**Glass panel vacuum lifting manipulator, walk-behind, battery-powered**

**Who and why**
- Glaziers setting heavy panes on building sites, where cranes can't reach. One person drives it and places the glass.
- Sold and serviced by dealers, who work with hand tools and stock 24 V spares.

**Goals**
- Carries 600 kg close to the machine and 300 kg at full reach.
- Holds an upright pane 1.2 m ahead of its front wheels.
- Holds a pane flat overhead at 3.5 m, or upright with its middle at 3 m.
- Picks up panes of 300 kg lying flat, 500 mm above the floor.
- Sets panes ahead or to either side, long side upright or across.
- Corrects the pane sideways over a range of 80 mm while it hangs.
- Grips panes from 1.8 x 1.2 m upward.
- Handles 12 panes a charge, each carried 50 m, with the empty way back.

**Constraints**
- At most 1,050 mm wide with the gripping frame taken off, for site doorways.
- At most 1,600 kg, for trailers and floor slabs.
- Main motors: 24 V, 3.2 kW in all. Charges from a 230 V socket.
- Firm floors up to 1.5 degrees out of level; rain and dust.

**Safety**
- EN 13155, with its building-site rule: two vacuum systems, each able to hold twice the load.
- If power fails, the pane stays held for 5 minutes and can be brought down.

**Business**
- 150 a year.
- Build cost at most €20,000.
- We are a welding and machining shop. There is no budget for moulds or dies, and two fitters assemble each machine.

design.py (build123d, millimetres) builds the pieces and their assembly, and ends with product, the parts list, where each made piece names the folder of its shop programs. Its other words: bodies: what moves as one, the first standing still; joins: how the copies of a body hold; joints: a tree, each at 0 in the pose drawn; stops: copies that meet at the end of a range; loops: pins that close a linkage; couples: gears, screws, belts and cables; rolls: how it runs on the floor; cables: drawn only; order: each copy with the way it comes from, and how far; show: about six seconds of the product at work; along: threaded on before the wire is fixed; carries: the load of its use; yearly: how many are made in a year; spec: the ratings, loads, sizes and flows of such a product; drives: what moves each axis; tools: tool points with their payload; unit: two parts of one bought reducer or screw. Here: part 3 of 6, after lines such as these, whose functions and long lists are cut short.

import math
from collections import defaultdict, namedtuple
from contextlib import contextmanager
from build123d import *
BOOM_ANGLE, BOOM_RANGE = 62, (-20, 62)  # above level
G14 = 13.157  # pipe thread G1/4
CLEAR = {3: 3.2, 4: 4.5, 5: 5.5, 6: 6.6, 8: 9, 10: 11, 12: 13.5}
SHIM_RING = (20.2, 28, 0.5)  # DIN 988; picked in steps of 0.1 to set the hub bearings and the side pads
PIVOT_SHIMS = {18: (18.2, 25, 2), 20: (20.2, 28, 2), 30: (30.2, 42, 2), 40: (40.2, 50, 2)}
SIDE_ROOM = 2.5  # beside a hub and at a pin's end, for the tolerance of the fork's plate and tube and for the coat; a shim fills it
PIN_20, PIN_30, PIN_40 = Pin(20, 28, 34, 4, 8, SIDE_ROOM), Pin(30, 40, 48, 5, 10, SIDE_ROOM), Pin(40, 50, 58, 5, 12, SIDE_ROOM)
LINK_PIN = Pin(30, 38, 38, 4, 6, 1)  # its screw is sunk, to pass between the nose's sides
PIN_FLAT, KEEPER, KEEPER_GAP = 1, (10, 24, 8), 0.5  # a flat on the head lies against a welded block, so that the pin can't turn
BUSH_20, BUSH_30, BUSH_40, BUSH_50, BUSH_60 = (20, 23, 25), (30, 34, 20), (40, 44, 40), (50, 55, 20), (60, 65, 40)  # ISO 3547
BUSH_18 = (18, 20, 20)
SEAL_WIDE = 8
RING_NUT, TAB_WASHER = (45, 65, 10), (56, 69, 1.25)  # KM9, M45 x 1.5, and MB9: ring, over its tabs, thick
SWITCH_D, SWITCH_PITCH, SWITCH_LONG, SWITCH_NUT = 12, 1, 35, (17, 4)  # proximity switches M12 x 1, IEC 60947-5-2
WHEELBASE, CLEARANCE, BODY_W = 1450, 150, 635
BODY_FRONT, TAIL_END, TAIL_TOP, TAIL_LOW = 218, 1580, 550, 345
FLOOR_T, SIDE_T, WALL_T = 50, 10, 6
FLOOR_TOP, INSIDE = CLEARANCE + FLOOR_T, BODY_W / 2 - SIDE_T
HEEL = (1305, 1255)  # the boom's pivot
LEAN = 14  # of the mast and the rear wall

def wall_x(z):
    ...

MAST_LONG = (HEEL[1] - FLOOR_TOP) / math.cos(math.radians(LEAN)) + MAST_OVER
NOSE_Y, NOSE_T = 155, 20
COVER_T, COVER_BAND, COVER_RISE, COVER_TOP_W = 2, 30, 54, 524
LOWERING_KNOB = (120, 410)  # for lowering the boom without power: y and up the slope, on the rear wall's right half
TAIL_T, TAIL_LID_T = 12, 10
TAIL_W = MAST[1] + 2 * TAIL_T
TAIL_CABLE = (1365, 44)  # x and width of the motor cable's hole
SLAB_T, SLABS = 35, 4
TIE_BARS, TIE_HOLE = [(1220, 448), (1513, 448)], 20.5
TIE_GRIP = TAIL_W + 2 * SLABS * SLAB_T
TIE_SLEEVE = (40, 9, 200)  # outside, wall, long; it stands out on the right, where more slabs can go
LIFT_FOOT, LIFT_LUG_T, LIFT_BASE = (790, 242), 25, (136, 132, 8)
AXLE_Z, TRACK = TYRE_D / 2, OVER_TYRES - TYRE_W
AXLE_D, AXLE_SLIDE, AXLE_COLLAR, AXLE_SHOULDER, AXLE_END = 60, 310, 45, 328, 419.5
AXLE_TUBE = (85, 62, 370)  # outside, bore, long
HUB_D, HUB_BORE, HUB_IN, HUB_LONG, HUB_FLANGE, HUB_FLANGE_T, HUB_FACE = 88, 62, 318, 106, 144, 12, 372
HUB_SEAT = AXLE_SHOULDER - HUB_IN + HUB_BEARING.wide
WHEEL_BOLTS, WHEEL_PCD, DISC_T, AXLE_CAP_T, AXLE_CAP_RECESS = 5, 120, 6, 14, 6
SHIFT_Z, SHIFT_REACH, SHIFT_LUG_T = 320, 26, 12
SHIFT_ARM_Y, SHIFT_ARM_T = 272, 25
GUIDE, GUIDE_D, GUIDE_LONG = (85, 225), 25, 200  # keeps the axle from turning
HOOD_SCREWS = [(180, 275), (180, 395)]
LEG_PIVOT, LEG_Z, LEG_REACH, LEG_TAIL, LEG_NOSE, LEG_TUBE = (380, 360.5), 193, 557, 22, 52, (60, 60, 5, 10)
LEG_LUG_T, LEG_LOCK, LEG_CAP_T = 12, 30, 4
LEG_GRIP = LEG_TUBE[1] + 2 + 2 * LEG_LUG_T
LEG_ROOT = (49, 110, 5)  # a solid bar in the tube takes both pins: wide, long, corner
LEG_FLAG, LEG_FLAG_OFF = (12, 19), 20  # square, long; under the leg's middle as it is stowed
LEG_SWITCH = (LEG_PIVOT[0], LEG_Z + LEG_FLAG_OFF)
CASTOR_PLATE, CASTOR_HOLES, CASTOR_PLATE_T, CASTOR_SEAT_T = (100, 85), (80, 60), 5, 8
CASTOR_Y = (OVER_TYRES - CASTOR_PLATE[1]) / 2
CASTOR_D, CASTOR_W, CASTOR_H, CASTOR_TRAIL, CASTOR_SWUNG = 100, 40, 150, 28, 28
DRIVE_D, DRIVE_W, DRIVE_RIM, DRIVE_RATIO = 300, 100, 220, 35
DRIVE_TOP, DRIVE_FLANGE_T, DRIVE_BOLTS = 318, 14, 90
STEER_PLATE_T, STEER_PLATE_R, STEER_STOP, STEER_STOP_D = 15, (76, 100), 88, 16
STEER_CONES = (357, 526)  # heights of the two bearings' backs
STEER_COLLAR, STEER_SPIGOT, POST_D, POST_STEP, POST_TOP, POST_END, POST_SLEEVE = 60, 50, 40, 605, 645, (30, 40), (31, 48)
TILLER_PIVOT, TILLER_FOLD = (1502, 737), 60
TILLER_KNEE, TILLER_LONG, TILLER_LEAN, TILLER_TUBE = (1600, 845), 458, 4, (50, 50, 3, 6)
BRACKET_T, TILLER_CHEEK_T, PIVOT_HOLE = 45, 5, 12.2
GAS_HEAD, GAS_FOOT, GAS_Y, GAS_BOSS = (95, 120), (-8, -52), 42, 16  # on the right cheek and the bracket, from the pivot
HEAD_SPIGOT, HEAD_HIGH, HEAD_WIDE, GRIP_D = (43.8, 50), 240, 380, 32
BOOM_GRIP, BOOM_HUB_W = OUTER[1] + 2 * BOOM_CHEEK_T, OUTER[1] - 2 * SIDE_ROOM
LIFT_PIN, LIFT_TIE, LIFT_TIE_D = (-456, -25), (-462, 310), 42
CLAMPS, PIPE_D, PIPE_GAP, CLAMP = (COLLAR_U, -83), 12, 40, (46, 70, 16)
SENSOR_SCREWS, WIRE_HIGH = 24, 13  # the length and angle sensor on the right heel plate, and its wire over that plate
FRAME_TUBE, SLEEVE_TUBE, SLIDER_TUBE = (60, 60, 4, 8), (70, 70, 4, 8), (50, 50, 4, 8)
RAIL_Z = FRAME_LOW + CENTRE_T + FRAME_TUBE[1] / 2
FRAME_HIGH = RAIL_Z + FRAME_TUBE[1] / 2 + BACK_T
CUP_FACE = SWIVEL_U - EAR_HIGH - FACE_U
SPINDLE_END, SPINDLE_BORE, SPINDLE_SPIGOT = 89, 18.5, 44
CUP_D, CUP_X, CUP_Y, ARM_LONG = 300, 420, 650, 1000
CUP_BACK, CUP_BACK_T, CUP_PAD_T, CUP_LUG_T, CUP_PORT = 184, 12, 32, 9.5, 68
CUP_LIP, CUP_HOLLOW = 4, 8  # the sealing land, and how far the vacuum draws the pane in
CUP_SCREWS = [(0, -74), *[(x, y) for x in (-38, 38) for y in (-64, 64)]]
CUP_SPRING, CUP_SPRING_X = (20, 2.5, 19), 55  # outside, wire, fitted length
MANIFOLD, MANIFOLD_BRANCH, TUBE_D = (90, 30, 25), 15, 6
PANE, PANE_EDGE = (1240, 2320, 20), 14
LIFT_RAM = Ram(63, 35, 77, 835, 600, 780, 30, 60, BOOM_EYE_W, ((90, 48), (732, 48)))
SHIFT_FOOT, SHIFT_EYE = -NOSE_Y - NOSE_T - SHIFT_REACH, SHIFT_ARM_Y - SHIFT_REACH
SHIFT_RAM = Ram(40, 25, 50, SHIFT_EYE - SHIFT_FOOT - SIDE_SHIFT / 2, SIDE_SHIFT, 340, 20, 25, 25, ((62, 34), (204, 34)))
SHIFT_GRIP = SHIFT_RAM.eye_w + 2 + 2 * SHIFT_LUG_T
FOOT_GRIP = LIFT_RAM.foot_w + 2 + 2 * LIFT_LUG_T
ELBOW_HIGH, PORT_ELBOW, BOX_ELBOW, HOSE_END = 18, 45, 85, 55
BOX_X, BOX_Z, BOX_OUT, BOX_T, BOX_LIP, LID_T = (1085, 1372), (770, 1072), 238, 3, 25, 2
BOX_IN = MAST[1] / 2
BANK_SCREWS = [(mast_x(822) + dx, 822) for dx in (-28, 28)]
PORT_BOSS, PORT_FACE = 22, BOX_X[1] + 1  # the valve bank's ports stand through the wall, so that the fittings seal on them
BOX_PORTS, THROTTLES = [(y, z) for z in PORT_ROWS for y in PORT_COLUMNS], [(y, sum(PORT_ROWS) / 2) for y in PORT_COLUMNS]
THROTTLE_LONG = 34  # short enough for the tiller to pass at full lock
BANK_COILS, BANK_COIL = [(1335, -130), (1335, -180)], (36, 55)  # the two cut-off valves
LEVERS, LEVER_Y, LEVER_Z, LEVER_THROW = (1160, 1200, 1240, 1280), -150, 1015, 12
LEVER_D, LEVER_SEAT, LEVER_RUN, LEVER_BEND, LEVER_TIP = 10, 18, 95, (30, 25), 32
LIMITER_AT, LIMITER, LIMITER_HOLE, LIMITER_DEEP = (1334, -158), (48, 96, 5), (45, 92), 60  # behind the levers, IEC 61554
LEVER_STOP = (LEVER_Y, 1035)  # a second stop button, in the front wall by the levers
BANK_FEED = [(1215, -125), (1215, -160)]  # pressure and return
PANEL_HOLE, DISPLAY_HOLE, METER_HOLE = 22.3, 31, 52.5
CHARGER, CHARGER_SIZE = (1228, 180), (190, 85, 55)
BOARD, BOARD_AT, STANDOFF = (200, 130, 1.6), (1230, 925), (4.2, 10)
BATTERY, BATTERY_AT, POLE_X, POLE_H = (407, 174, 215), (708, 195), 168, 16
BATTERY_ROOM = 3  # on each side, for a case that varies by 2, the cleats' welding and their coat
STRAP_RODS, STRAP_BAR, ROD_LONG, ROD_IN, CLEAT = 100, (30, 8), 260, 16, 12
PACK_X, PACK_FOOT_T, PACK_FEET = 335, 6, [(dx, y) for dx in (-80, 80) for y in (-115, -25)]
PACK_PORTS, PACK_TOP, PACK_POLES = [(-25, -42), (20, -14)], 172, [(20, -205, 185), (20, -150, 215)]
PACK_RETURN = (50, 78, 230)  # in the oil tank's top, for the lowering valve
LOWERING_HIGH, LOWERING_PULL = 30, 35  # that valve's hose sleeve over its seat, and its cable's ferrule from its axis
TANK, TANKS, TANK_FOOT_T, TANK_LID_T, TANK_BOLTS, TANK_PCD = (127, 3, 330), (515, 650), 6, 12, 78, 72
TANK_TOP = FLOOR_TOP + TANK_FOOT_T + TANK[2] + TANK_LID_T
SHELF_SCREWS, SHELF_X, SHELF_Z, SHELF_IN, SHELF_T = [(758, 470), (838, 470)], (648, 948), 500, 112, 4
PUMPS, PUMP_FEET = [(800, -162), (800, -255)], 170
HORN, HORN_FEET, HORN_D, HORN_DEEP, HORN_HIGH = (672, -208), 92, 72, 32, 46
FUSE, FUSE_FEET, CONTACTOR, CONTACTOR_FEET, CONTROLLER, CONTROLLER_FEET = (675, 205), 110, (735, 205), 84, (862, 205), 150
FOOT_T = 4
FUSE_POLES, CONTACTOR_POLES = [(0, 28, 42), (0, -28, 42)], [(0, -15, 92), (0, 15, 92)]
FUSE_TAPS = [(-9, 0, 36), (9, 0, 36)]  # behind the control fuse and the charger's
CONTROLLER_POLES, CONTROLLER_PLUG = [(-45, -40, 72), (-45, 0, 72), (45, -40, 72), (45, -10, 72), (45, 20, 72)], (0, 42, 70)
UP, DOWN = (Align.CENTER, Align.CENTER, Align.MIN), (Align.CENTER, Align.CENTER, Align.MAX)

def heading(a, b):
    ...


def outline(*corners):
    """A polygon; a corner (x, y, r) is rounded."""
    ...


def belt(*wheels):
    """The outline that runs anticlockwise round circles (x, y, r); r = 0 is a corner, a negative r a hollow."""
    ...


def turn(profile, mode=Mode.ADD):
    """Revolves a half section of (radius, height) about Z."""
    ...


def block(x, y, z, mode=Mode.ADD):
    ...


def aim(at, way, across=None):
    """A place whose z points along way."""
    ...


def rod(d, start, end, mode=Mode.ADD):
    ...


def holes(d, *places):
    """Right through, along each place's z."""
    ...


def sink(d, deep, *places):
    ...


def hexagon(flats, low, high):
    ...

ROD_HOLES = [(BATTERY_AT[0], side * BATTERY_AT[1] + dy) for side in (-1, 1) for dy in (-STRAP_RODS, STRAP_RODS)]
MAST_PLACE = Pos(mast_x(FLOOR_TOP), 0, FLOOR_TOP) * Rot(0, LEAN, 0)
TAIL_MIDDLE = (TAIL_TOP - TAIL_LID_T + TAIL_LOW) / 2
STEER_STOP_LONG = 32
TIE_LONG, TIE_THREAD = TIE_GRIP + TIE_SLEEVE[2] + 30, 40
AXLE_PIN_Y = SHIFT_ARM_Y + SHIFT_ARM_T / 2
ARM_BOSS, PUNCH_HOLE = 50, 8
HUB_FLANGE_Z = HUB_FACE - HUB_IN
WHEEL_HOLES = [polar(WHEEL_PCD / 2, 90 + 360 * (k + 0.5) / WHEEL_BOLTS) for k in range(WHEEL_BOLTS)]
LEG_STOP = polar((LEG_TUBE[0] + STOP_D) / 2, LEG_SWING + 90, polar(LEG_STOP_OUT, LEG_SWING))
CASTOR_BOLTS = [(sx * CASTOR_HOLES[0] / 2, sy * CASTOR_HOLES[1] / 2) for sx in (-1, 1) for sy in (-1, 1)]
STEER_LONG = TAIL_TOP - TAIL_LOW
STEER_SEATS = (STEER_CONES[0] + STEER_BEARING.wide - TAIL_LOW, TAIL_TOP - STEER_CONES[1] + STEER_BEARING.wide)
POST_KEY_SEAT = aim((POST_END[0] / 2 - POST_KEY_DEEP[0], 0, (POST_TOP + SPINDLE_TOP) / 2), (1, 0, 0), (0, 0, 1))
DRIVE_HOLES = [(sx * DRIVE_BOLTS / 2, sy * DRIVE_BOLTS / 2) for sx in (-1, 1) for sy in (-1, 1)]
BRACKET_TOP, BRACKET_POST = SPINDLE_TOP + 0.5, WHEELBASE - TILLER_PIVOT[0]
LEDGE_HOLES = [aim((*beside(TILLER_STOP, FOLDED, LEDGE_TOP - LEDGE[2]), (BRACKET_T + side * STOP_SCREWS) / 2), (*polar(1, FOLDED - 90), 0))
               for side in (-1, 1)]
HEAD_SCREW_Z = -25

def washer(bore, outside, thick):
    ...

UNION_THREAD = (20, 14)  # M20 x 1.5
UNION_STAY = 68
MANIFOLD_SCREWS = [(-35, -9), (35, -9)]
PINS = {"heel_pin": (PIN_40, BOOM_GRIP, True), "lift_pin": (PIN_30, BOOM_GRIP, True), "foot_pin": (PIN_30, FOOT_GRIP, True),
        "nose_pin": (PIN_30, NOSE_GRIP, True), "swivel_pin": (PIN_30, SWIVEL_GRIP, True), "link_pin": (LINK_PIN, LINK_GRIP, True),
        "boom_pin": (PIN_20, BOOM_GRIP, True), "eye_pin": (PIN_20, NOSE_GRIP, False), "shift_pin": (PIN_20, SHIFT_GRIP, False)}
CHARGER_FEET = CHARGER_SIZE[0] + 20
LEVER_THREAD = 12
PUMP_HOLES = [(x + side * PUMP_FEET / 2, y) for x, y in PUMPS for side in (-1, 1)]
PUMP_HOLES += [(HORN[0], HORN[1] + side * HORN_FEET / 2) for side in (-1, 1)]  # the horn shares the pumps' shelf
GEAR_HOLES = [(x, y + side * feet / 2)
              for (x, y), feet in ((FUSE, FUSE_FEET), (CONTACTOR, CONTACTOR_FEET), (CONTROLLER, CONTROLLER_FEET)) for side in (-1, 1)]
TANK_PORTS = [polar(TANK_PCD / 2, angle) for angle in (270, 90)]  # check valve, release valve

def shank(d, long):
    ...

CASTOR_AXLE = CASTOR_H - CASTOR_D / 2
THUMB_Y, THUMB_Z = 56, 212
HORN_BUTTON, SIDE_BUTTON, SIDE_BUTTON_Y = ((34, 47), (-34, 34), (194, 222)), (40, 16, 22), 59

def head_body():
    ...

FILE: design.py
def make_tiller_head():
    with BuildPart() as part:
        add(head_body())
        block((18, 60), (-80, 80), (0, 190), Mode.SUBTRACT)  # under the lid
        block(*HORN_BUTTON, Mode.SUBTRACT)
        for side in (-1, 1):
            with BuildLine(Plane.YZ) as loop:
                reach = HEAD_WIDE / 2 - GRIP_D / 2
                FilletPolyline((side * 12, 22), (side * (reach - 12), 78), (side * (reach + 4), 186), (side * 40, 166), radius=38)
            with BuildSketch(loop.line ^ 0):
                Circle(GRIP_D / 2)
            sweep(path=loop.line)
        Box(HEAD_SPIGOT[0], HEAD_SPIGOT[0], HEAD_SPIGOT[1], align=DOWN)
        fillet(part.edges().filter_by(Axis.Z).filter_by_position(Axis.Z, -HEAD_SPIGOT[1], -1), 3)
        sink(6, 14, *[aim((0, side * HEAD_SPIGOT[0] / 2, HEAD_SCREW_Z), (0, side, 0)) for side in (-1, 1)])
        block((-30, 30), (-80, -THUMB_Y), (THUMB_Z - 26, THUMB_Z + 28), Mode.SUBTRACT)
        block((-30, 30), (THUMB_Y, 80), (THUMB_Z - 26, THUMB_Z + 28), Mode.SUBTRACT)
    return part.part


def make_tiller_lid():
    with BuildPart() as part:
        add(head_body())
        block((18, 60), (-80, 80), (0, 190), Mode.INTERSECT)
    return part.part


def make_horn_button():
    with BuildPart() as part:
        block(*HORN_BUTTON)
        fillet(part.edges().group_by(Axis.X)[-1], 4)
    return part.part


def make_side_button():
    with BuildPart() as part:
        Box(*SIDE_BUTTON, align=UP)
        fillet(part.edges().group_by(Axis.Z)[-1], 4)
    return part.part


def make_thumb_wheel():
    with BuildPart() as part:
        turn([(0, 0), (25, 0), (25, 22, 6), (14, 26), (12, 58, 4), (0, 58)])
        with Locations((0, 0, 36)):
            Box(66, 12, 40)
    return part.part


def make_belly_button():
    with BuildPart() as part:
        extrude(Plane.XZ * outline((-39, 0), (39, 0), (39, 14, 10), (0, 36, 50), (-39, 24, 12)), 50, both=True)
        fillet([e for e in part.edges() if abs(e.center().Y) > 49 and e.center().Z > 0.1], 6)
    return part.part


# ================================================================ bought: hydraulics. A cylinder is drawn closed along X, its pins along Y
def eye(ram, x, wide, way):
    rod(2 * ram.pin, (x, -wide / 2, 0), (x, wide / 2, 0))
    half = min(wide, ram.rod + 6) / 2
    block((x, x + way * (ram.pin + 12)), (-half, half), (-0.6 * ram.pin, 0.6 * ram.pin))
    rod(ram.pin + 0.1, (x, -wide / 2, 0), (x, wide / 2, 0), Mode.SUBTRACT)


def ram_room(ram):
    """Where the bore starts, and the piston's length."""
    return ram.ports[0][0] + 4, 30


def ram_ports(ram, ports_along):
    """The mouths of its two ports; the lift cylinder has a sensor's port beside each, and the lowering valve's at its foot"""
    ways = [(x, Vector(ports_along) * high) for x, high in ram.ports]
    if ram is LIFT_RAM:
        ways += [(x, Vector(way) * high) for (x, high), way in zip((*ram.ports, ram.ports[0]), ((0, 0, -1), (0, 1, 0), (0, 1, 0)))]
    return [aim(Vector(x, 0, 0) + way, way) for x, way in ways]


def make_barrel(ram, ports_along):
    start, piston = ram_room(ram)
    with BuildPart() as part:
        rod(ram.tube, (ram.pin + 8, 0, 0), (ram.front, 0, 0))
        chamfer(part.edges().filter_by(GeomType.CIRCLE), 2)
        rod(ram.tube + 3, (ram.front - 22, 0, 0), (ram.front - 4, 0, 0))  # screwed gland
        eye(ram, 0, ram.foot_w, 1)
        for mouth in ram_ports(ram, ports_along):
            foot = mouth * Pos(0, 0, ram.rod / 2 - math.hypot(mouth.position.Y, mouth.position.Z))
            rod(21, tuple(foot.position), tuple(mouth.position))
            sink(G14, 12, mouth)
            sink(5, math.dist(foot.position, mouth.position), mouth)
        # the oil's way to both sides of the piston
        rod(ram.rod + 8, (ram.ports[0][0] - 4, 0, 0), (ram.ports[1][0] + 4, 0, 0), Mode.SUBTRACT)
        rod(ram.bore, (start, 0, 0), (start + piston + ram.stroke, 0, 0), Mode.SUBTRACT)
        rod(ram.rod + 0.1, (start, 0, 0), (ram.front, 0, 0), Mode.SUBTRACT)
    return part.part


def make_piston_rod(ram):
    start, piston = ram_room(ram)
    with BuildPart() as part:
        rod(ram.bore - 0.1, (start, 0, 0), (start + piston, 0, 0))
        rod(ram.rod, (start, 0, 0), (ram.closed - ram.pin - 10, 0, 0))
        eye(ram, ram.closed, ram.eye_w, -1)
    return part.part


def make_elbow(reach):
    """A G1/4 elbow with the hose's nut and crimped sleeve, which point along X."""
    with BuildPart() as part:
        shank(G14, 11)
        hexagon(19, 0, 6)
        block((-8, 8), (-8, 8), (6, ELBOW_HIGH + 8))
        rod(12, (0, 0, ELBOW_HIGH), (reach, 0, ELBOW_HIGH))
        with BuildSketch(Plane.YZ.offset(0.28 * reach)), Locations((0, ELBOW_HIGH)):
            RegularPolygon(9.5, 6, major_radius=False)
        extrude(amount=0.2 * reach)
        rod(18, (0.56 * reach, 0, ELBOW_HIGH), (reach, 0, ELBOW_HIGH))
        sink(6, 2 * ELBOW_HIGH, (0, 0, ELBOW_HIGH + 4))
        rod(6, (0, 0, ELBOW_HIGH), (reach, 0, ELBOW_HIGH), Mode.SUBTRACT)
    return part.part


def hose_sleeve():
    turn([(0, 4), (7, 4), (7, 22), (9, 22), (9, HOSE_END), (0, HOSE_END)])
    holes(6, (0, 0))


def make_hose_stud():
    with BuildPart() as part:
        shank(G14, 11)
        hexagon(19, 0, 12)
        hose_sleeve()
    return part.part


def make_pipe_union():
    with BuildPart() as part:
        hexagon(22, -12, 4)
        sink(PIPE_D, 12, (0, 0))
        hose_sleeve()
    return part.part


def make_throttle():
    with BuildPart() as part:
        shank(G14, 11)
        hexagon(17, 0, 8)
        turn([(0, 8), (5, 8), (5, THROTTLE_LONG - 10), (9, THROTTLE_LONG - 10), (9, THROTTLE_LONG, 2), (0, THROTTLE_LONG)])
    return part.part


def make_lowering_valve():  # the return hose's sleeve points along X, the pull cable's ferrule along Y
    with BuildPart() as part:
        shank(G14, 11)
        hexagon(19, 0, 12)
        turn([(0, 12), (13, 12), (13, LOWERING_HIGH + 14, 2), (0, LOWERING_HIGH + 14)])
        rod(18, (0, 0, LOWERING_HIGH), (PORT_ELBOW, 0, LOWERING_HIGH))
        rod(10, (0, 0, LOWERING_HIGH), (0, LOWERING_PULL, LOWERING_HIGH))
    return part.part


def make_clamp_half():
    with BuildPart() as part:
        Box(*CLAMP[:2], CLAMP[2] - 0.4, align=UP)  # the gap lets the bolt squeeze the pipes
        fillet(part.edges().filter_by(Axis.Z), 3)
        holes(PIPE_D, *[aim((0, side * PIPE_GAP / 2, CLAMP[2]), (1, 0, 0)) for side in (-1, 1)])
        holes(CLEAR[8], (0, 0))
    return part.part


BANK_LOW, BANK_FOOT_T = 838, 12


def make_valve_bank():
    back, rear = -BOX_IN - BOX_T, BOX_X[1] - BOX_T
    with BuildPart() as part:
        block((LEVERS[0] - 20, LEVERS[-1] + 25), (back, back - BANK_FOOT_T), (808, 920))
        block((LEVERS[0] - 20, LEVERS[-1] + 25), (back, -190), (BANK_LOW, 920))
        block((LEVERS[-1], rear), (-88, -226), (BANK_LOW, 920))  # port block
        for x in LEVERS:
            block((x - 19, x + 19), (LEVER_Y - 32, LEVER_Y + 45), (920, LEVER_Z - 18))  # spool section
            block((x - 15, x + 15), (LEVER_Y - 12, LEVER_Y + 12), (LEVER_Z - 18, LEVER_Z + 10))
            block((x - 8.2, x + 8.2), (LEVER_Y - 12, LEVER_Y + 12), (LEVER_Z - 18, LEVER_Z + 10), Mode.SUBTRACT)
            rod(6, (x - 15, LEVER_Y, LEVER_Z), (x + 15, LEVER_Y, LEVER_Z))
        for x, y in BANK_COILS:
            rod(BANK_COIL[0], (x, y, 920), (x, y, 920 + BANK_COIL[1]))
        for y, z in BOX_PORTS + THROTTLES:
            rod(PORT_BOSS, (rear, y, z), (PORT_FACE, y, z))
        sink(G14, 12, *[aim((PORT_FACE, y, z), (1, 0, 0)) for y, z in BOX_PORTS + THROTTLES],
             *[aim((x, y, BANK_LOW), (0, 0, -1)) for x, y in BANK_FEED])
        sink(CLEAR[8], BANK_FOOT_T, *[aim((x, back, z), (0, 1, 0)) for x, z in BANK_SCREWS])
    return part.part


def make_valve_rocker():
    with BuildPart() as part:
        rod(20, (-8, 0, 0), (8, 0, 0))
        rod(15, (0, 0, 0), (0, 0, LEVER_SEAT + LEVER_THREAD - 1))
        rod(6.1, (-8, 0, 0), (8, 0, 0), Mode.SUBTRACT)
        sink(LEVER_D, LEVER_THREAD + 1, (0, 0, LEVER_SEAT + LEVER_THREAD - 1))
    return part.part


def make_lever_knob():
    with BuildPart() as part:
        turn([(LEVER_D / 2, -11), (8, -11), (12, 26, 10), (7, 34, 6), (0, 34), (0, 2), (LEVER_D / 2, 2)])
    return part.part


def pole(x, y, z, d=8):
    rod(d, (x, y, z - POLE_H), (x, y, z))

def make_power_pack():
    with BuildPart() as part:
        block((-95, 95), (10, 265), (10, PACK_RETURN[2]))  # oil tank
        fillet(part.edges().filter_by(Axis.Y), 20)
        rod(40, (0, 210, 230), (0, 210, 253))  # filler and breather
        rod(124, (0, -60, 108), (0, -240, 108))  # motor
        fillet(part.edges().group_by(Axis.Y)[0], 8)
        rod(52, (PACK_POLES[1][0], -185, 178), (PACK_POLES[1][0], -110, 178))  # its solenoid
        rod(14, (*PACK_POLES[0][:2], 150), (*PACK_POLES[0][:2], 172))
        for p in PACK_POLES:
            pole(*p)
        block((-92, 92), (-130, -10), (0, PACK_FOOT_T))
        block((-62, 62), (-60, 10), (PACK_FOOT_T, PACK_TOP))  # pump block
        rod(22, (-62, -48, 120), (-88, -48, 120))  # relief valve
        sink(CLEAR[8], PACK_FOOT_T, *[(x, y, PACK_FOOT_T) for x, y in PACK_FEET])
        sink(G14, 12, *[(x, y, PACK_TOP) for x, y in PACK_PORTS], PACK_RETURN)
    return part.part


# ================================================================ bought: vacuum. A cup is drawn about its bolt, Z toward the pane
CUP_TOP = CUP_FACE - RAIL_Z
CUP_SEAT = CUP_TOP - CUP_PAD_T - CUP_BACK_T
CUP_JAW = FRAME_TUBE[0] / 2 + 0.5


def make_cup_pad():
    r, low = CUP_D / 2, CUP_TOP - CUP_PAD_T
    with BuildPart() as part:
        turn([(0, low), (110, low, 4), (114, low + 11), (r, CUP_TOP - 5), (r, CUP_TOP), (r - CUP_LIP, CUP_TOP),
              (108, CUP_TOP - CUP_HOLLOW), (0, CUP_TOP - CUP_HOLLOW)])
        holes(8, (0, CUP_PORT))
    return part.part


def make_cup_bracket():
    with BuildPart() as part:
        turn([(0, CUP_SEAT), (CUP_BACK / 2, CUP_SEAT, 3), (CUP_BACK / 2, CUP_SEAT + CUP_BACK_T), (0, CUP_SEAT + CUP_BACK_T)])
        for side in (-1, 1):
            extrude(Plane.XZ.offset(-side * CUP_JAW) * belt((0, 0, 17), (52, 22, 14), (78, CUP_SEAT, 0), (-78, CUP_SEAT, 0), (-52, 22, 14)),
                    CUP_LUG_T, dir=(0, side, 0))
            for x, reach in ((-52, 68), (-24, 84), (24, 84), (52, 68)):  # ribs
                extrude(Plane.YZ.offset(x) * outline((side * (CUP_JAW + 4), 12), (side * reach, CUP_SEAT),
                                                     (side * (CUP_JAW + 4), CUP_SEAT)), 3, both=True)
        with Locations(*[(x, y, CUP_SEAT) for x, y in CUP_SCREWS]):  # the heads of the pad's screws
            Cylinder(6.5, 6, align=DOWN)
        sink(6, 4, *[aim((x, y, CUP_SEAT - 6), (0, 0, -1)) for x, y in CUP_SCREWS])
        holes(CLEAR[10], aim((0, 0, 0), (0, 1, 0)))
        holes(8, (0, CUP_PORT))
        sink(G14, 10, aim((0, CUP_PORT, CUP_SEAT), (0, 0, -1)))
        sink(CUP_SPRING[0] + 1, FRAME_TUBE[1] / 2 + CUP_SPRING[2] - CUP_SEAT,
             *[aim((side * CUP_SPRING_X, 0, CUP_SEAT), (0, 0, -1)) for side in (-1, 1)])
    return part.part


VALVE_LONG, VALVE_BORE, COCK_Z, COCK_PLUG = 34, 5, 14, 10


def make_cup_valve():
    with BuildPart() as part:
        shank(G14, 9)
        hexagon(18, 0, 26)
        rod(10, (0, 0, 26), (0, 0, VALVE_LONG))
        rod(COCK_PLUG + 0.1, (-6.1, 0, COCK_Z), (6.1, 0, COCK_Z), Mode.SUBTRACT)
        rod(6.1, (0, 0, COCK_Z), (12, 0, COCK_Z), Mode.SUBTRACT)
        holes(VALVE_BORE, (0, 0))
    return part.part


def make_valve_handle():  # with its stem and plug, drawn open
    with BuildPart() as part:
        block((13, 21), (-5, 5), (4, 30))
        fillet(part.edges().filter_by(Axis.X), 3)
        rod(6, (0, 0, COCK_Z), (13, 0, COCK_Z))
        rod(COCK_PLUG, (-6, 0, COCK_Z), (6, 0, COCK_Z))
        holes(VALVE_BORE, (0, 0))
    return part.part


def make_manifold():
    with BuildPart() as part:
        Box(*MANIFOLD, align=UP)
        holes(CLEAR[4], *MANIFOLD_SCREWS)
        holes(TUBE_D, aim((0, 0, MANIFOLD[2] / 2), (1, 0, 0)))
        sink(TUBE_D, MANIFOLD[1] / 2, aim((0, MANIFOLD[1] / 2, MANIFOLD[2] / 2), (0, 1, 0)))
        sink(TUBE_D, MANIFOLD[2] / 2, (-MANIFOLD_BRANCH, 0, MANIFOLD[2]))
    return part.part


UNION_HIGH, UNION_STAY_T = 28, 6


def make_union_stem():  # its two tube tails turn with it as it is screwed in, and are coupled to the lines behind the disc
    with BuildPart() as part:
        shank(*UNION_THREAD)
        turn([(0, 0), (17, 0), (17, 4), (13, 4), (13, UNION_HIGH - 3), (17, UNION_HIGH - 3), (17, UNION_HIGH), (0, UNION_HIGH)])
        for y in (-4, 4):
            sink(6.2, 20, aim((0, y, -UNION_THREAD[1]), (0, 0, -1)))
    return part.part


def make_union_ring():
    back = FRAME_HIGH - SPINDLE_END
    with BuildPart() as part:
        turn([(13.05, 4.1), (27, 4.1), (27, UNION_HIGH - 3.1), (13.05, UNION_HIGH - 3.1)])
        block((20, UNION_STAY + 9), (-9, 9), (back + 3, back + UNION_STAY_T))
        block((UNION_STAY - 9, UNION_STAY + 9), (-9, 9), (back, back + UNION_STAY_T))
        holes(CLEAR[6], (UNION_STAY, 0))
    return part.part


PUMP_PORT, PUMP_LEADS = (-45, 0, 112), (85, 0, 45)


def make_vacuum_pump():
    with BuildPart() as part:
        block((-PUMP_FEET / 2 - 12, PUMP_FEET / 2 + 12), (-30, 30), (0, FOOT_T))
        block((-72, -18), (-36, 36), (FOOT_T, 98))
        rod(66, (-18, 0, PUMP_LEADS[2]), (72, 0, PUMP_LEADS[2]))
        rod(9, (*PUMP_PORT[:2], 98), PUMP_PORT)
        holes(CLEAR[6], (-PUMP_FEET / 2, 0), (PUMP_FEET / 2, 0))
    return part.part


FITTING_HIGH = 58


def make_port_unit(wide):
    """Check valve with filter, vacuum switch or pressure sensor, on a G1/4 stud."""
    with BuildPart() as part:
        shank(G14, 10)
        hexagon(19, 0, 8)
        turn([(0, 8), (wide / 2, 8), (wide / 2, FITTING_HIGH - 10, 4), (5, FITTING_HIGH - 10), (5, FITTING_HIGH), (0, FITTING_HIGH)])
    return part.part


RELEASE_WIDE = 32
GAUGE_PORT = aim((RELEASE_WIDE / 2, 0, 34), (1, 0, 0))  # on the cups' side of the valve


def make_release_valve():
    half = RELEASE_WIDE / 2
    with BuildPart() as part:
        shank(G14, 10)
        hexagon(19, 0, 8)
        block((-half, half), (-half, half), (8, FITTING_HIGH - 10))
        rod(10, (0, 0, FITTING_HIGH - 10), (0, 0, FITTING_HIGH))
        sink(G14, 12, GAUGE_PORT)
    return part.part


def make_pane():
    with BuildPart() as part:
        Box(PANE[0] - 2 * PANE_EDGE, PANE[1] - 2 * PANE_EDGE, PANE[2], align=UP)
    return part.part


def make_pane_edge():
    with BuildPart() as part:
        Box(*PANE, align=UP)
        add(make_pane(), mode=Mode.SUBTRACT)
    return part.part


# ================================================================ bought: electrics
def make_battery():
    with BuildPart() as part:
        Box(*BATTERY, align=UP)
        fillet(part.edges().filter_by(Axis.Z), 8)
        for side in (-1, 1):
            pole(side * POLE_X, 0, BATTERY[2] + POLE_H, 18)
    return part.part


def footed(feet, wide, body, poles=()):
    """A unit on a flat foot with two screw holes along Y."""
    with BuildPart() as part:
        for size in ((wide, feet + 20, FOOT_T), body):
            with BuildSketch():
                RectangleRounded(*size[:2], 3)
            extrude(amount=size[2])
        holes(CLEAR[6], (0, -feet / 2), (0, feet / 2))
        for p in poles:
            pole(*p)
    return part.part


def make_fuse_holder():
    return footed(FUSE_FEET, 30, (34, FUSE_FEET - 26, FUSE_POLES[0][2] - POLE_H), FUSE_POLES + [(*tap, 4) for tap in FUSE_TAPS])


def make_contactor():
    return footed(CONTACTOR_FEET, 40, (56, CONTACTOR_FEET - 26, CONTACTOR_POLES[0][2] - POLE_H), CONTACTOR_POLES)


def make_controller():
    with BuildPart() as part:
        add(footed(CONTROLLER_FEET, 150, (140, CONTROLLER_FEET - 26, CONTROLLER_POLES[0][2] - POLE_H), CONTROLLER_POLES))
        with Locations(CONTROLLER_PLUG):
            Box(50, 20, 16, align=DOWN)
    return part.part


def make_horn():
    with BuildPart() as part:
        add(footed(HORN_FEET, 30, (8, 30, HORN_HIGH)))
        rod(HORN_D, (-HORN_DEEP / 2, 0, HORN_HIGH), (HORN_DEEP / 2, 0, HORN_HIGH))
    return part.part


def make_charger():
    return footed(CHARGER_FEET, CHARGER_SIZE[1] - 10, (CHARGER_SIZE[1], CHARGER_SIZE[0], CHARGER_SIZE[2]))


PANEL_THREAD, PANEL_DEEP, PANEL_NUT = (22, 18), 48, (28, 8)


def panel_barrel():
    """Bezel, thread and contacts of a 22 mm button, switch or lamp."""
    r, long = PANEL_THREAD[0] / 2, PANEL_THREAD[1]
    turn([(0, -PANEL_DEEP), (r - 1, -PANEL_DEEP), (r - 1, -long), (r, -long), (r, 0), (14.75, 0), (14.75, 9), (13, 11), (0, 11)])


def make_stop_button():
    with BuildPart() as part:
        panel_barrel()
        turn([(0, 11), (9, 11), (9, 20), (20, 20), (20, 36, 9), (0, 39)])
    return part.part


def make_lowering_knob():
    with BuildPart() as part:
        panel_barrel()
        turn([(0, 11), (4, 11), (4, 30), (16, 36), (16, 46, 4), (0, 46)])
    return part.part


def make_key_switch():
    with BuildPart() as part:
        panel_barrel()
        extrude(Plane.XZ * outline((-4, 11), (4, 11), (4, 22), (12, 22, 4), (12, 42, 7), (-12, 42, 7), (-12, 22, 4), (-4, 22)), 1,
                both=True)
    return part.part


def make_push_button():
    with BuildPart() as part:
        panel_barrel()
        turn([(0, 11), (11, 11), (11, 13, 1), (0, 13)])
    return part.part


def make_release_button():  # sunk in its guard
    with BuildPart() as part:
        add(make_push_button())
        turn([(13, 1), (16.5, 1), (16.5, 23, 1), (14, 23), (14, 9), (13, 9)])
    return part.part


def make_alarm_lamp():
    with BuildPart() as part:
        panel_barrel()
        turn([(0, 11), (12, 11), (12, 19, 5), (0, 19)])
    return part.part


def make_panel_nut():
    return washer(PANEL_THREAD[0], *PANEL_NUT)


DISPLAY_DEEP, METER_DEEP = 32, 48


def make_vacuum_display():
    with BuildPart() as part:
        Box(36, 36, 6, align=UP)
        sink(24, 0.5, (0, 0, 6))
        Box(DISPLAY_HOLE - 0.6, DISPLAY_HOLE - 0.6, DISPLAY_DEEP, align=DOWN)
        with Locations((0, 0, -BOX_T)):
            Box(DISPLAY_HOLE + 1, 8, 3, align=DOWN)  # catches
    return part.part


def make_battery_meter():
    with BuildPart() as part:
        turn([(0, -METER_DEEP), (26, -METER_DEEP), (26, -BOX_T - 4), (26.75, -BOX_T), (26, -BOX_T), (26, 0), (29, 0), (29, 4, 2),
              (25, 4), (25, 3), (0, 3)])
    return part.part


def make_mains_inlet():  # with its cap screwed on
    with BuildPart() as part:
        panel_barrel()
        turn([(0, 9), (15.5, 9), (15.5, 24, 3), (0, 24)])
    return part.part


def make_load_limiter():
    with BuildPart() as part:
        Box(*LIMITER, align=UP)
        fillet(part.edges().filter_by(Axis.Z), 2)
        with Locations((0, 0, LIMITER[2])):
            Box(LIMITER[0] - 12, LIMITER[1] - 24, 1, mode=Mode.SUBTRACT)  # screen
        Box(LIMITER_HOLE[0] - 0.6, LIMITER_HOLE[1] - 0.6, LIMITER_DEEP, align=DOWN)
        with Locations((0, 0, -BOX_T)):
            Box(16, LIMITER_HOLE[1] + 1, 3, align=DOWN)  # catches
    return part.part


SENSOR_CASE, SENSOR_MIDDLE, SENSOR_FOOT = (64, 64, 40), (-46, SENSOR_SCREWS / 2), 8
SENSOR_WIRE, SENSOR_GLAND = (-96, 0, WIRE_HIGH), (SENSOR_MIDDLE[0], 58, 20)


def make_boom_sensor():
    with BuildPart() as part:
        with BuildSketch(), Locations(SENSOR_MIDDLE):
            RectangleRounded(*SENSOR_CASE[:2], 10)
        extrude(amount=SENSOR_CASE[2])
        block((SENSOR_MIDDLE[0], 12), (-12, SENSOR_SCREWS + 12), (0, SENSOR_FOOT))
        rod(12, (SENSOR_MIDDLE[0], *SENSOR_WIRE[1:]), SENSOR_WIRE)
        rod(12, (*SENSOR_MIDDLE, SENSOR_GLAND[2]), SENSOR_GLAND)
        holes(CLEAR[8], (0, 0), (0, SENSOR_SCREWS))
    return part.part


SWITCH_THREAD = SWITCH_LONG - 5


def make_proximity_switch():  # it looks along Z
    r = SWITCH_D / 2
    with BuildPart() as part:
        turn([(0, 0), (r - 0.5, 0), (r, -0.5), (r, -SWITCH_THREAD), (r - 1, -SWITCH_THREAD), (r - 1, -SWITCH_LONG), (0, -SWITCH_LONG)])
    return part.part


def make_switch_nut():
    with BuildPart() as part:
        hexagon(SWITCH_NUT[0], 0, SWITCH_NUT[1])
        holes(SWITCH_D, (0, 0))
    return part.part


def make_grommet(hole, thick):
    r = hole / 2
    with BuildPart() as part:
        turn([(r - 3, -3, 1), (r + 1.5, -3, 1), (r + 1.5, 0), (r, 0), (r, thick), (r + 1.5, thick),
              (r + 1.5, thick + 3, 1), (r - 3, thick + 3, 1)])
    return part.part


def make_standoff():
    return washer(3, *STANDOFF)


# ================================================================ where each copy sits, in the order of assembly
PLACES, BODIES, JOINS, ORDER = defaultdict(list), defaultdict(list), [], [[]]
HERE, SIDES = Location(), (-1, 1)
FORE, AFT, LEFT, RIGHT, BELOW, ABOVE = (-1, 0, 0), (1, 0, 0), (0, -1, 0), (0, 1, 0), (0, 0, -1), (0, 0, 1)
OVER = Rot(180, 0, 0)


def spot(place, point=(0, 0, 0)):
    return [round(c, 3) for c in (place * Pos(*point)).position]


def towards(place, way):
    return [round(c, 6) + 0 for c in (place * Pos(*way)).position - place.position]


def lift(z):
    return Pos(0, 0, z)


def upright(y, thick, frame=HERE):
    """A plate on edge, with its middle at y."""
    return frame * Pos(0, y + thick / 2, 0) * Rot(90, 0, 0)


def pair(inside, thick, frame=HERE):
    """A plate on each side, with its inner face that far from the middle."""
    return [upright(side * (inside + thick / 2), thick, frame) for side in SIDES]


def across(point, y, way, frame=HERE):
    """At a point of the side view, with z along +y or -y."""
    return frame * aim((point[0], y, point[1]), (0, way, 0), AFT)


def ends(place, long):
    """Both ends of a sleeve, with z pointing in."""
    return place, place * lift(long) * OVER


def lay(a, b=None):
    """At the point a of the side view, with x toward b."""
    return Pos(a[0], 0, a[1]) * Rot(0, -heading(a, b) if b else 0, 0)


def side_view(place, point):
    return spot(place, (point[0], 0, point[1]))[::2]


def name_copies(piece, body, places):
    names = [f"{piece}-{len(PLACES[piece]) + k + 1}" for k in range(len(places))]
    PLACES[piece] += places
    BODIES[body] += names
    return names


def way_in(way, travel, path):
    return {"path": path} if path else {"from": list(way), "travel": travel}


def fit(piece, body, *places, way=ABOVE, travel=50, path=None, **joined):
    """Puts copies of a piece on a body. They come from way, in the piece's own frame, and are joined to the copies named."""
    names, steps = name_copies(piece, body, places), defaultdict(list)
    for name, place in zip(names, places):
        steps[tuple(towards(place, way))].append(name)
    ORDER[-1] += [{"put": put, **way_in(way, travel, path)} for way, put in steps.items()]
    JOINS.extend([name, other, kind] for kind, others in joined.items() for name in names for other in others)
    return names


def fit_unit(place, *parts, way=ABOVE, travel=50, path=None):
    """Puts in the parts (piece, body, place in the unit) of a bought unit."""
    names = [name_copies(piece, body, [math.prod(within, start=place)])[0] for piece, body, *within in parts]
    ORDER[-1].append({"put": names, **way_in(towards(place, way), travel, path)})
    return names


@contextmanager
def built_aside(name, way, travel, frame=HERE, path=None):
    ORDER.append([])
    yield
    steps = ORDER.pop()
    ORDER[-1] += [{"group": name, "steps": steps}, {"put": [f"@{name}"], **way_in(towards(frame, way), travel, path)}]


def fit_bushes(size, body, housing, *places):
    return fit(f"Bush {size[0]}", body, *places, way=BELOW, press=housing)


def fit_bearing(name, place, cup_body, cone_body, housing, **way_in):
    cup, _ = fit_unit(place, (f"{name} cup", cup_body), (f"{name} cone", cone_body), **way_in)
    JOINS.append([cup, *housing, "press"])


WASHERS = {PIN_20: ("Small washer", "Bolt M8x20"), PIN_30: ("Middle washer", "Bolt M10x25"), PIN_40: ("Large washer", "Bolt M12x25"),
           LINK_PIN: ("Sunk washer", "Sunk screw M6x20")}


def fit_end_washer(size, body, *places):
    washer_name, bolt_name = WASHERS[size]
    fit(washer_name, body, *places, travel=15)
    fit(bolt_name, body, *[at * lift(size.thick) for at in places], travel=30)


def pivot(point, flat, frame=HERE):
    """A pin's middle, with its head on +y and the flat on that facing the angle flat in the side view."""
    return across(point, 0, -1, frame) * Rot(0, 0, flat)


def fit_keepers(pin, body, plate, *middles):
    size, grip, _ = PINS[pin]
    fit("Flat keeper" if size is LINK_PIN else "Pin keeper", body,
        *[at * Pos(size.d / 2 + PIN_FLAT + KEEPER_GAP + KEEPER[0] / 2, 0, -grip / 2) * OVER for at in middles], travel=20, weld=[plate])


def fit_shims(d, body, wide, *middles):
    """One on each side of a hub; they slide in edgeways, before the pin."""
    play = (SIDE_ROOM - PIVOT_SHIMS[d][2]) / 2
    fit(f"Shim ring {d}", body, *[at * flip * lift(wide / 2 + play) for at in middles for flip in (HERE, OVER)], way=AFT, travel=150)


def fit_pins(pin, body, *middles, room=10):
    """Each pin goes in along z and is kept by a washer and a bolt."""
    size, grip, _ = PINS[pin]
    fit(pin.replace("_", " ").capitalize(), body, *[at * lift(-grip / 2) for at in middles], way=BELOW, travel=grip + room)
    if size.spare == SIDE_ROOM:
        fit(f"Shim ring {size.d}", body, *[at * lift(grip / 2) for at in middles], travel=15)
    fit_end_washer(size, body, *[at * lift(grip / 2 + size.spare) for at in middles])


def fit_ring_nut(body, place, travel):
    fit("Tab washer", body, place, travel=travel)
    fit("Ring nut", body, place * lift(TAB_WASHER[2]), travel=travel)


def fit_switch(body, face, wall):
    """Screwed through a wall from behind until it is flush, and locked there."""
    fit("Proximity switch", body, face, way=BELOW, travel=wall + 5)
    fit("Switch nut", body, face * lift(-wall) * OVER, travel=SWITCH_LONG - wall + 5)
    return face


def fit_side_pads(body, tube, places):
    fit("Shim ring", body, *places, travel=20)
    fit("Side pad", body, *[at * lift(SHIM_RING[2]) for at in places], travel=20, press=tube)  # the other tube shuts them in


def fit_ram(name, ram, place, long, barrel_body, rod_body, **way_in):
    return fit_unit(place, (f"{name} barrel", barrel_body), (f"{name} rod", rod_body, Pos(long - ram.closed, 0, 0)), **way_in)


def fit_elbows(ram, place, body, ports_along, *pointing):
    places = [place * aim(Vector(x, 0, 0) + Vector(ports_along) * high, ports_along, way) for (x, high), way in zip(ram.ports, pointing)]
    fit("Port elbow", body, *places, travel=14)
    return places


# ---------------------------------------------------------------- chassis: MIG-welded in a jig, line-bored and coated
LEANING = Rot(0, LEAN, 0)
STEER = Pos(WHEELBASE, 0, 0)
FRONT_AXLE = (0, AXLE_Z)
SHIFT_LUGS = (-SHIFT_GRIP / 2, SHIFT_GRIP / 2 - SHIFT_LUG_T)
LEGS = {side: Pos(LEG_PIVOT[0], side * LEG_PIVOT[1], LEG_Z) for side in SIDES}
BATTERIES = [Pos(BATTERY_AT[0], side * BATTERY_AT[1], FLOOR_TOP) for side in SIDES]
SIDE_NAME = {-1: "left", 1: "right"}

floor_plate = fit("Floor plate", "chassis", lift(CLEARANCE))
with built_aside("lift foot", ABOVE, 50):
    lift_base = fit("Lift base", "chassis", Pos(LIFT_FOOT[0], 0, FLOOR_TOP), weld=floor_plate)
    lift_lugs = fit("Lift lug", "chassis", *pair(FOOT_GRIP / 2 - LIFT_LUG_T, LIFT_LUG_T, lay(LIFT_FOOT)), way=RIGHT, weld=lift_base)
    fit_keepers("foot_pin", "chassis", lift_lugs[1], pivot(LIFT_FOOT, 0))
fit("Battery cleat", "chassis",
    *[at * Rot(0, 0, angle) * Pos(BATTERY[0] / 2 + BATTERY_ROOM, 0) for at in BATTERIES for angle in (0, 180)], weld=floor_plate)
front_wall = fit("Front wall", "chassis", aim((BODY_FRONT, 0, 0), AFT, RIGHT), way=RIGHT, weld=floor_plate)
nose_plates = fit("Nose plate", "chassis", *pair(NOSE_Y, NOSE_T), way=FORE, travel=200, weld=floor_plate + front_wall)
axle_tube = fit("Axle tube", "chassis", across(FRONT_AXLE, -AXLE_TUBE[2] / 2, 1), travel=400, weld=nose_plates)
fit("Shift lug", "chassis", *[Pos(0, SHIFT_FOOT, SHIFT_Z + z) * Rot(0, 0, 180) for z in SHIFT_LUGS], way=RIGHT, weld=nose_plates[:1])
mast = fit("Mast", "chassis", MAST_PLACE, weld=floor_plate)
mast_boss = fit("Mast boss", "chassis", across(HEEL, -BOOM_HUB_W / 2, 1), travel=130, weld=mast)
fit("Mast cap", "chassis", MAST_PLACE * lift(MAST_LONG), weld=mast)
tail_plates = fit("Tail plate", "chassis", *pair(BOX_IN, TAIL_T), way=AFT, travel=400, weld=mast + floor_plate)
tail_floor = fit("Tail floor", "chassis", STEER * lift(TAIL_LOW), way=BELOW, weld=tail_plates)
fit("Steering stop", "chassis", STEER * Pos(STEER_STOP, 0, TAIL_LOW + TAIL_LID_T - STEER_STOP_LONG), way=BELOW, weld=tail_floor)
tail_top = fit("Tail top", "chassis", lift(TAIL_TOP - TAIL_LID_T), way=AFT, travel=400, weld=tail_plates + mast)
steering_housing = fit("Steering housing", "chassis", STEER * lift(TAIL_LOW), travel=220, weld=tail_top + tail_plates)
fit("Tail end", "chassis", aim((TAIL_END - TAIL_LID_T, 0, TAIL_MIDDLE), AFT, RIGHT), weld=tail_plates + tail_top)
REAR_WALL = Pos(wall_x(FLOOR_TOP), 0, FLOOR_TOP) * LEANING * aim((0, 0, 0), FORE, LEFT)
rear_wall = fit("Rear wall", "chassis", REAR_WALL, way=RIGHT, travel=100, weld=floor_plate + mast)
top_lugs = {}
for side, place in zip(SIDES, pair(INSIDE, SIDE_T)):
    side_plate = fit("Side plate", "chassis", place, way=(0, 0, -side), weld=floor_plate + front_wall + rear_wall)
    outward = LEGS[side] * Rot(90 - 90 * side, 0, 0)
    leg_lugs = fit("Leg lug", "chassis", *[outward * lift(z) for z in (-LEG_GRIP / 2, LEG_GRIP / 2 - LEG_LUG_T)],
                   way=RIGHT, weld=side_plate)
    top_lugs[side] = [leg_lugs[side > 0]]
    fit("Leg stop", "chassis", outward * Pos(*LEG_STOP, -LEG_GRIP / 2), travel=100, weld=leg_lugs)
fit("Tail grommet", "chassis", Pos(TAIL_CABLE[0], 0, TAIL_TOP - TAIL_LID_T), travel=20, snap=tail_top)
leg_switches = [fit_switch("chassis", across(LEG_SWITCH, side * BODY_W / 2, side), SIDE_T) for side in SIDES]
fit_bushes(BUSH_60, "chassis", axle_tube, *ends(PLACES["Axle tube"][0], AXLE_TUBE[2]))
fit_bushes(BUSH_40, "chassis", mast_boss, *ends(PLACES["Mast boss"][0], BOOM_HUB_W))

# ---------------------------------------------------------------- side shift, front axle and wheels
SHIFT = aim((0, SHIFT_FOOT, SHIFT_Z), AFT, RIGHT)
fit_ram("Shift", SHIFT_RAM, SHIFT, SHIFT_EYE - SHIFT_FOOT, "chassis", "axle", way=AFT, travel=430)
fit_pins("shift_pin", "chassis", aim((0, SHIFT_FOOT, SHIFT_Z), BELOW))
shift_ports = fit_elbows(SHIFT_RAM, SHIFT, "chassis", RIGHT, ABOVE, ABOVE)
with built_aside("axle", RIGHT, 620):
    with built_aside("shift arm", ABOVE, 50):
        shift_arm = fit("Shift arm", "axle", upright(AXLE_PIN_Y, SHIFT_ARM_T))
        fit("Shift lug", "axle", *[Pos(0, SHIFT_EYE, SHIFT_Z + z) * Rot(0, 0, 180) for z in SHIFT_LUGS], way=RIGHT, weld=shift_arm)
        fit("Guide rod", "axle", across(GUIDE, SHIFT_ARM_Y + SHIFT_ARM_T, -1), weld=shift_arm)
    axle = fit("Axle", "axle", across(FRONT_AXLE, 0, -1), travel=160)
    fit("Axle pin", "axle", aim((-ARM_BOSS, AXLE_PIN_Y, AXLE_Z), AFT), way=BELOW, travel=110, press=shift_arm + axle)
fit_pins("shift_pin", "axle", aim((0, SHIFT_EYE, SHIFT_Z), BELOW))
with built_aside("hood", ABOVE, 220):
    hood = fit("Nose hood", "chassis", upright(0, 2 * (NOSE_Y + NOSE_T)))
    fit("Nose cheek", "chassis", *pair(NOSE_Y + NOSE_T, COVER_T), way=RIGHT, travel=220, weld=hood)
fit("Screw M6x12", "chassis", *[across(p, side * (NOSE_Y + NOSE_T + COVER_T), side) for side in SIDES for p in HOOD_SCREWS], travel=20)
for side in SIDES:
    wheel, place = f"{SIDE_NAME[side]} wheel", across(FRONT_AXLE, side * HUB_IN, side)
    with built_aside(f"{SIDE_NAME[side]} hub", ABOVE, 120, place):
        hub = fit("Hub", wheel, place)
        for end in ends(place, HUB_LONG):
            fit_bearing("Hub bearing", end * lift(HUB_SEAT) * OVER, wheel, "axle", hub)
            fit("Hub seal", wheel, end * lift(SEAL_WIDE) * OVER, travel=20, press=hub)
    axle_end = across(FRONT_AXLE, side * AXLE_END, side)
    fit("Shim ring", "axle", axle_end, travel=20)
    cap = axle_end * lift(SHIM_RING[2] - AXLE_CAP_RECESS)
    fit("Axle cap", "axle", cap, travel=20)
    fit("Bolt M12x25", "axle", cap * lift(AXLE_CAP_T))
    fit_unit(across(FRONT_AXLE, side * TRACK / 2, side), ("Front rim", wheel), ("Front tyre", wheel), travel=150)
    fit("Bolt M12x20", wheel, *[place * Pos(*p, HUB_FLANGE_Z + DISC_T) for p in WHEEL_HOLES], travel=70)

# ---------------------------------------------------------------- drive wheel and steering
DRIVE = across((WHEELBASE, DRIVE_D / 2), 0, -1)
TILLER, TILLER_HEAD = lay(TILLER_PIVOT), lay(TILLER_KNEE) * Rot(0, TILLER_LEAN, 0) * lift(TILLER_LONG)
STEER_BEARINGS = [end * lift(seat) * OVER for end, seat in zip(ends(STEER * lift(TAIL_LOW), STEER_LONG), STEER_SEATS)]
fit_bearing("Steering bearing", STEER_BEARINGS[0], "chassis", "steering", steering_housing)
fit("Lower seal", "chassis", STEER * lift(TAIL_LOW + SEAL_WIDE) * OVER, travel=20, press=steering_housing)
with built_aside("drive", BELOW, 360):
    steering_plate = fit("Steering plate", "steering", STEER * lift(DRIVE_TOP))
    fit("Steering spindle", "steering", STEER, weld=steering_plate)
    fit_unit(DRIVE, ("Drive housing", "steering"), ("Drive stator", "steering"), ("Drive brake", "steering"), ("Drive bearing", "steering"),
             ("Drive rotor", "drive rotor"), ("Drive hub", "drive wheel"), ("Drive tyre", "drive wheel"), way=LEFT)
    fit("Bolt M10x25", "steering", *[STEER * Pos(*p, DRIVE_TOP + STEER_PLATE_T) for p in DRIVE_HOLES])
fit_bearing("Steering bearing", STEER_BEARINGS[1], "chassis", "steering", steering_housing, travel=190)
fit_ring_nut("steering", STEER * lift(STEER_CONES[1]), 170)
fit("Upper seal", "chassis", STEER * lift(TAIL_TOP - SEAL_WIDE), travel=150, press=steering_housing)
fit("Post sleeve", "steering", STEER * lift(POST_STEP), travel=90)
fit("Post key", "steering", STEER * POST_KEY_SEAT, travel=15)
BRACKET = upright(0, BRACKET_T, TILLER)
with built_aside("tiller bracket", ABOVE, 50):
    bracket = fit("Tiller bracket", "steering", BRACKET)
    fit("Bracket boss", "steering", across(GAS_FOOT, BRACKET_T / 2, 1, TILLER), weld=bracket)
    fit_bushes(BUSH_18, "steering", bracket, *ends(BRACKET, BRACKET_T))
    stop_screws = fit("Bolt M8x16", "steering", *[BRACKET * at for at in LEDGE_HOLES], travel=20)
fit("Small washer", "steering", STEER * lift(BRACKET_TOP), travel=15)
fit("Bolt M8x16", "steering", STEER * lift(BRACKET_TOP + PIN_20.thick), travel=30)

# ---------------------------------------------------------------- counterweights and stabilisers
tie_bars = [across(p, -TIE_GRIP / 2, 1) for p in TIE_BARS]
fit("Tie bar", "chassis", *tie_bars, travel=300)
for k in range(SLABS):
    for side, place in zip(SIDES, pair(TAIL_W / 2 + k * SLAB_T, SLAB_T)):
        fit("Counterweight", "chassis", place, way=(0, 0, -side), travel=TIE_LONG / 2 + 120)
fit_end_washer(PIN_40, "chassis", *[at * OVER for at in tie_bars])
fit("Tie sleeve", "chassis", *[at * lift(TIE_GRIP) for at in tie_bars], travel=TIE_LONG - TIE_GRIP + 10)
fit("Lock nut M20", "chassis", *[at * lift(TIE_GRIP + TIE_SLEEVE[2]) for at in tie_bars], travel=60)

CASTOR_SEATS = {side: Pos(LEG_PIVOT[0] + LEG_REACH, side * CASTOR_Y, LEG_Z + LEG_TUBE[1] / 2) for side in SIDES}
CASTORS = {side: CASTOR_SEATS[side] * lift(CASTOR_SEAT_T) * Rot(0, 0, side * CASTOR_SWUNG) for side in SIDES}
CASTOR_HUB = across((CASTOR_TRAIL, CASTOR_AXLE), 0, 1)

for side, name in SIDE_NAME.items():
    leg, top = f"{name} leg", CASTOR_SEATS[side]
    with built_aside(leg, AFT, 120):
        along = LEGS[side] * aim((0, 0, 0), AFT, RIGHT)
        tube = fit("Leg", leg, along)
        root = fit("Leg root", leg, along * Pos(0, (LEG_ROOT[0] - LEG_TUBE[1]) / 2 + LEG_TUBE[2]), way=BELOW, travel=LEG_ROOT[1] + 10,
                   weld=tube)
        fit("Leg flag", leg, along * Pos(0, -LEG_FLAG_OFF, -LEG_TAIL) * OVER, weld=root)
        fit("Leg cap", leg, along * lift(LEG_REACH + LEG_NOSE), weld=tube)
        fit("Castor seat", leg, top, weld=tube)
        swung = Rot(0, 0, side * CASTOR_SWUNG)
        fit_unit(top * lift(CASTOR_SEAT_T), ("Castor plate", leg), ("Castor fork", f"{name} castor", swung),
                 ("Castor wheel", f"{name} castor wheel", swung, CASTOR_HUB))
        for x, y in CASTOR_BOLTS:
            fit("Bolt M8x12", leg, top * Pos(x, y, CASTOR_SEAT_T + CASTOR_PLATE_T), path=[[0, 0, 13], [2 * x, 0, 0]])
    fit("Leg pin", "chassis", LEGS[side] * lift(LEG_GRIP / 2) * Rot(0, 0, 180), travel=110, rests=top_lugs[side])
    fit("Leg lock pin", f"{name} leg lock", LEGS[side] * Pos(LEG_LOCK, 0, LEG_GRIP / 2), travel=110)

# ---------------------------------------------------------------- under the cover
BOOM = lay(HEEL) * Rot(0, BOOM_ANGLE, 0)
LIFT_EYE = side_view(BOOM, LIFT_PIN)
LIFT, LIFT_LONG = lay(LIFT_FOOT, LIFT_EYE), math.dist(LIFT_FOOT, LIFT_EYE)
*PRESSURE_SENSORS, lowering_port = [LIFT * at for at in ram_ports(LIFT_RAM, ABOVE)[2:]]
LOWERING_VALVE = aim(lowering_port.position, RIGHT, towards(LIFT, ABOVE))
LOWERING_KNOB_AT = REAR_WALL * Pos(-LOWERING_KNOB[0], LOWERING_KNOB[1]) * OVER
with built_aside("lift cylinder", AFT, 600, LIFT):
    fit_ram("Lift", LIFT_RAM, LIFT, LIFT_LONG, "lift barrel", "lift rod")
    fit("Pressure sensor", "lift barrel", *PRESSURE_SENSORS)
    fit("Lowering valve", "lift barrel", LOWERING_VALVE)
fit_pins("foot_pin", "chassis", pivot(LIFT_FOOT, 0), room=50)  # it is let down beside the lowering valve
lift_ports = fit_elbows(LIFT_RAM, LIFT, "lift barrel", ABOVE, (0.7, -0.7, 0), FORE)
fit("Lowering knob", "chassis", LOWERING_KNOB_AT, travel=PANEL_DEEP + 5)
fit("Panel nut", "chassis", LOWERING_KNOB_AT * lift(-WALL_T) * OVER, travel=PANEL_DEEP)

PACK = Pos(PACK_X, 0, FLOOR_TOP)
fit("Power pack", "chassis", PACK, travel=420)
fit("Bolt M8x20", "chassis", *[PACK * Pos(*p, PACK_FOOT_T) for p in PACK_FEET])
pack_ports = [PACK * Pos(*p, PACK_TOP) * Rot(0, 0, -20) for p in PACK_PORTS]
return_port = PACK * Pos(*PACK_RETURN)
fit("Port elbow", "chassis", *pack_ports, return_port)
TANK_LIDS = [Pos(x, 0, TANK_TOP) for x in TANKS]
for k, x in enumerate(TANKS):
    place = Pos(x, 0, FLOOR_TOP + TANK_FOOT_T)
    with built_aside(f"tank {k + 1}", ABOVE, 560):
        shell = fit("Tank shell", "chassis", place)
        fit("Tank foot", "chassis", place * lift(-TANK_FOOT_T), way=BELOW, weld=shell)
        fit("Tank lid", "chassis", place * lift(TANK[2]), weld=shell)
        for piece, port in zip(("Check valve", "Release valve"), TANK_PORTS):
            fit(piece, "chassis", TANK_LIDS[k] * Pos(*port) * Rot(0, 0, 180))
        fit("Vacuum switch", "chassis", PLACES["Release valve"][k] * GAUGE_PORT)
    fit("Bolt M8x20", "chassis", *[place * Pos(0, side * TANK_BOLTS) for side in SIDES])
fit("Battery", "chassis", *BATTERIES, travel=560, rests=floor_plate)  # each stands free between its cleats, and its strap holds it down
fit("Strap rod", "chassis", *[Pos(*p, FLOOR_TOP - ROD_IN + ROD_LONG) for p in ROD_HOLES], travel=300)
fit("Battery strap", "chassis", *[at * lift(BATTERY[2]) for at in BATTERIES], travel=300)
fit("Lock nut M8", "chassis", *[Pos(*p, FLOOR_TOP + BATTERY[2] + STRAP_BAR[1]) for p in ROD_HOLES])
PUMP_PLACES = [Pos(*p, SHELF_Z) for p in PUMPS]
FUSE_AT, CONTACTOR_AT, CONTROLLER_AT, HORN_AT = (Pos(*p, SHELF_Z) for p in (FUSE, CONTACTOR, CONTROLLER, HORN))
# each lifts out with its units, off its battery
for side, piece, nuts in ((-1, "Pump shelf", PUMP_HOLES), (1, "Controller shelf", GEAR_HOLES)):
    with built_aside(piece.lower(), ABOVE, 270):
        sheet = fit(piece, "chassis", HERE)
        fit("Clinch nut M6", "chassis", *[Pos(*p, SHELF_Z - SHELF_T) * OVER for p in nuts],
            *[across(p, side * (INSIDE - SHELF_T), -side) for p in SHELF_SCREWS], travel=10, press=sheet)
    fit("Bolt M6x20", "chassis", *[across(p, side * BODY_W / 2, side) for p in SHELF_SCREWS])
fit("Vacuum pump", "chassis", *PUMP_PLACES, travel=220)
fit("Horn", "chassis", HORN_AT, travel=220)
fit("Fuse holder", "chassis", FUSE_AT, travel=220)
fit("Contactor", "chassis", CONTACTOR_AT, travel=220)
fit("Controller", "chassis", CONTROLLER_AT, travel=220)
fit("Screw M6x12", "chassis", *[Pos(*p, SHELF_Z + FOOT_T) for p in PUMP_HOLES + GEAR_HOLES])

# ---------------------------------------------------------------- valve box and control box
LEVER_PLACES = [Pos(x, LEVER_Y, LEVER_Z) for x in LEVERS]
LIMITER_PLACE, LEVER_STOP_AT = Pos(*LIMITER_AT, BOX_Z[1]), aim((BOX_X[0], *LEVER_STOP), FORE, LEFT)


def fit_in_panel(piece, side, *places):
    """Its nut comes in through the box's open side."""
    fit(piece, "chassis", *places, travel=PANEL_DEEP + 5)
    fit("Panel nut", "chassis", *[at * lift(-BOX_T) * OVER for at in places],
        path=[[PANEL_DEEP * c for c in towards(places[0], BELOW)], [0, side * 200, 0]])
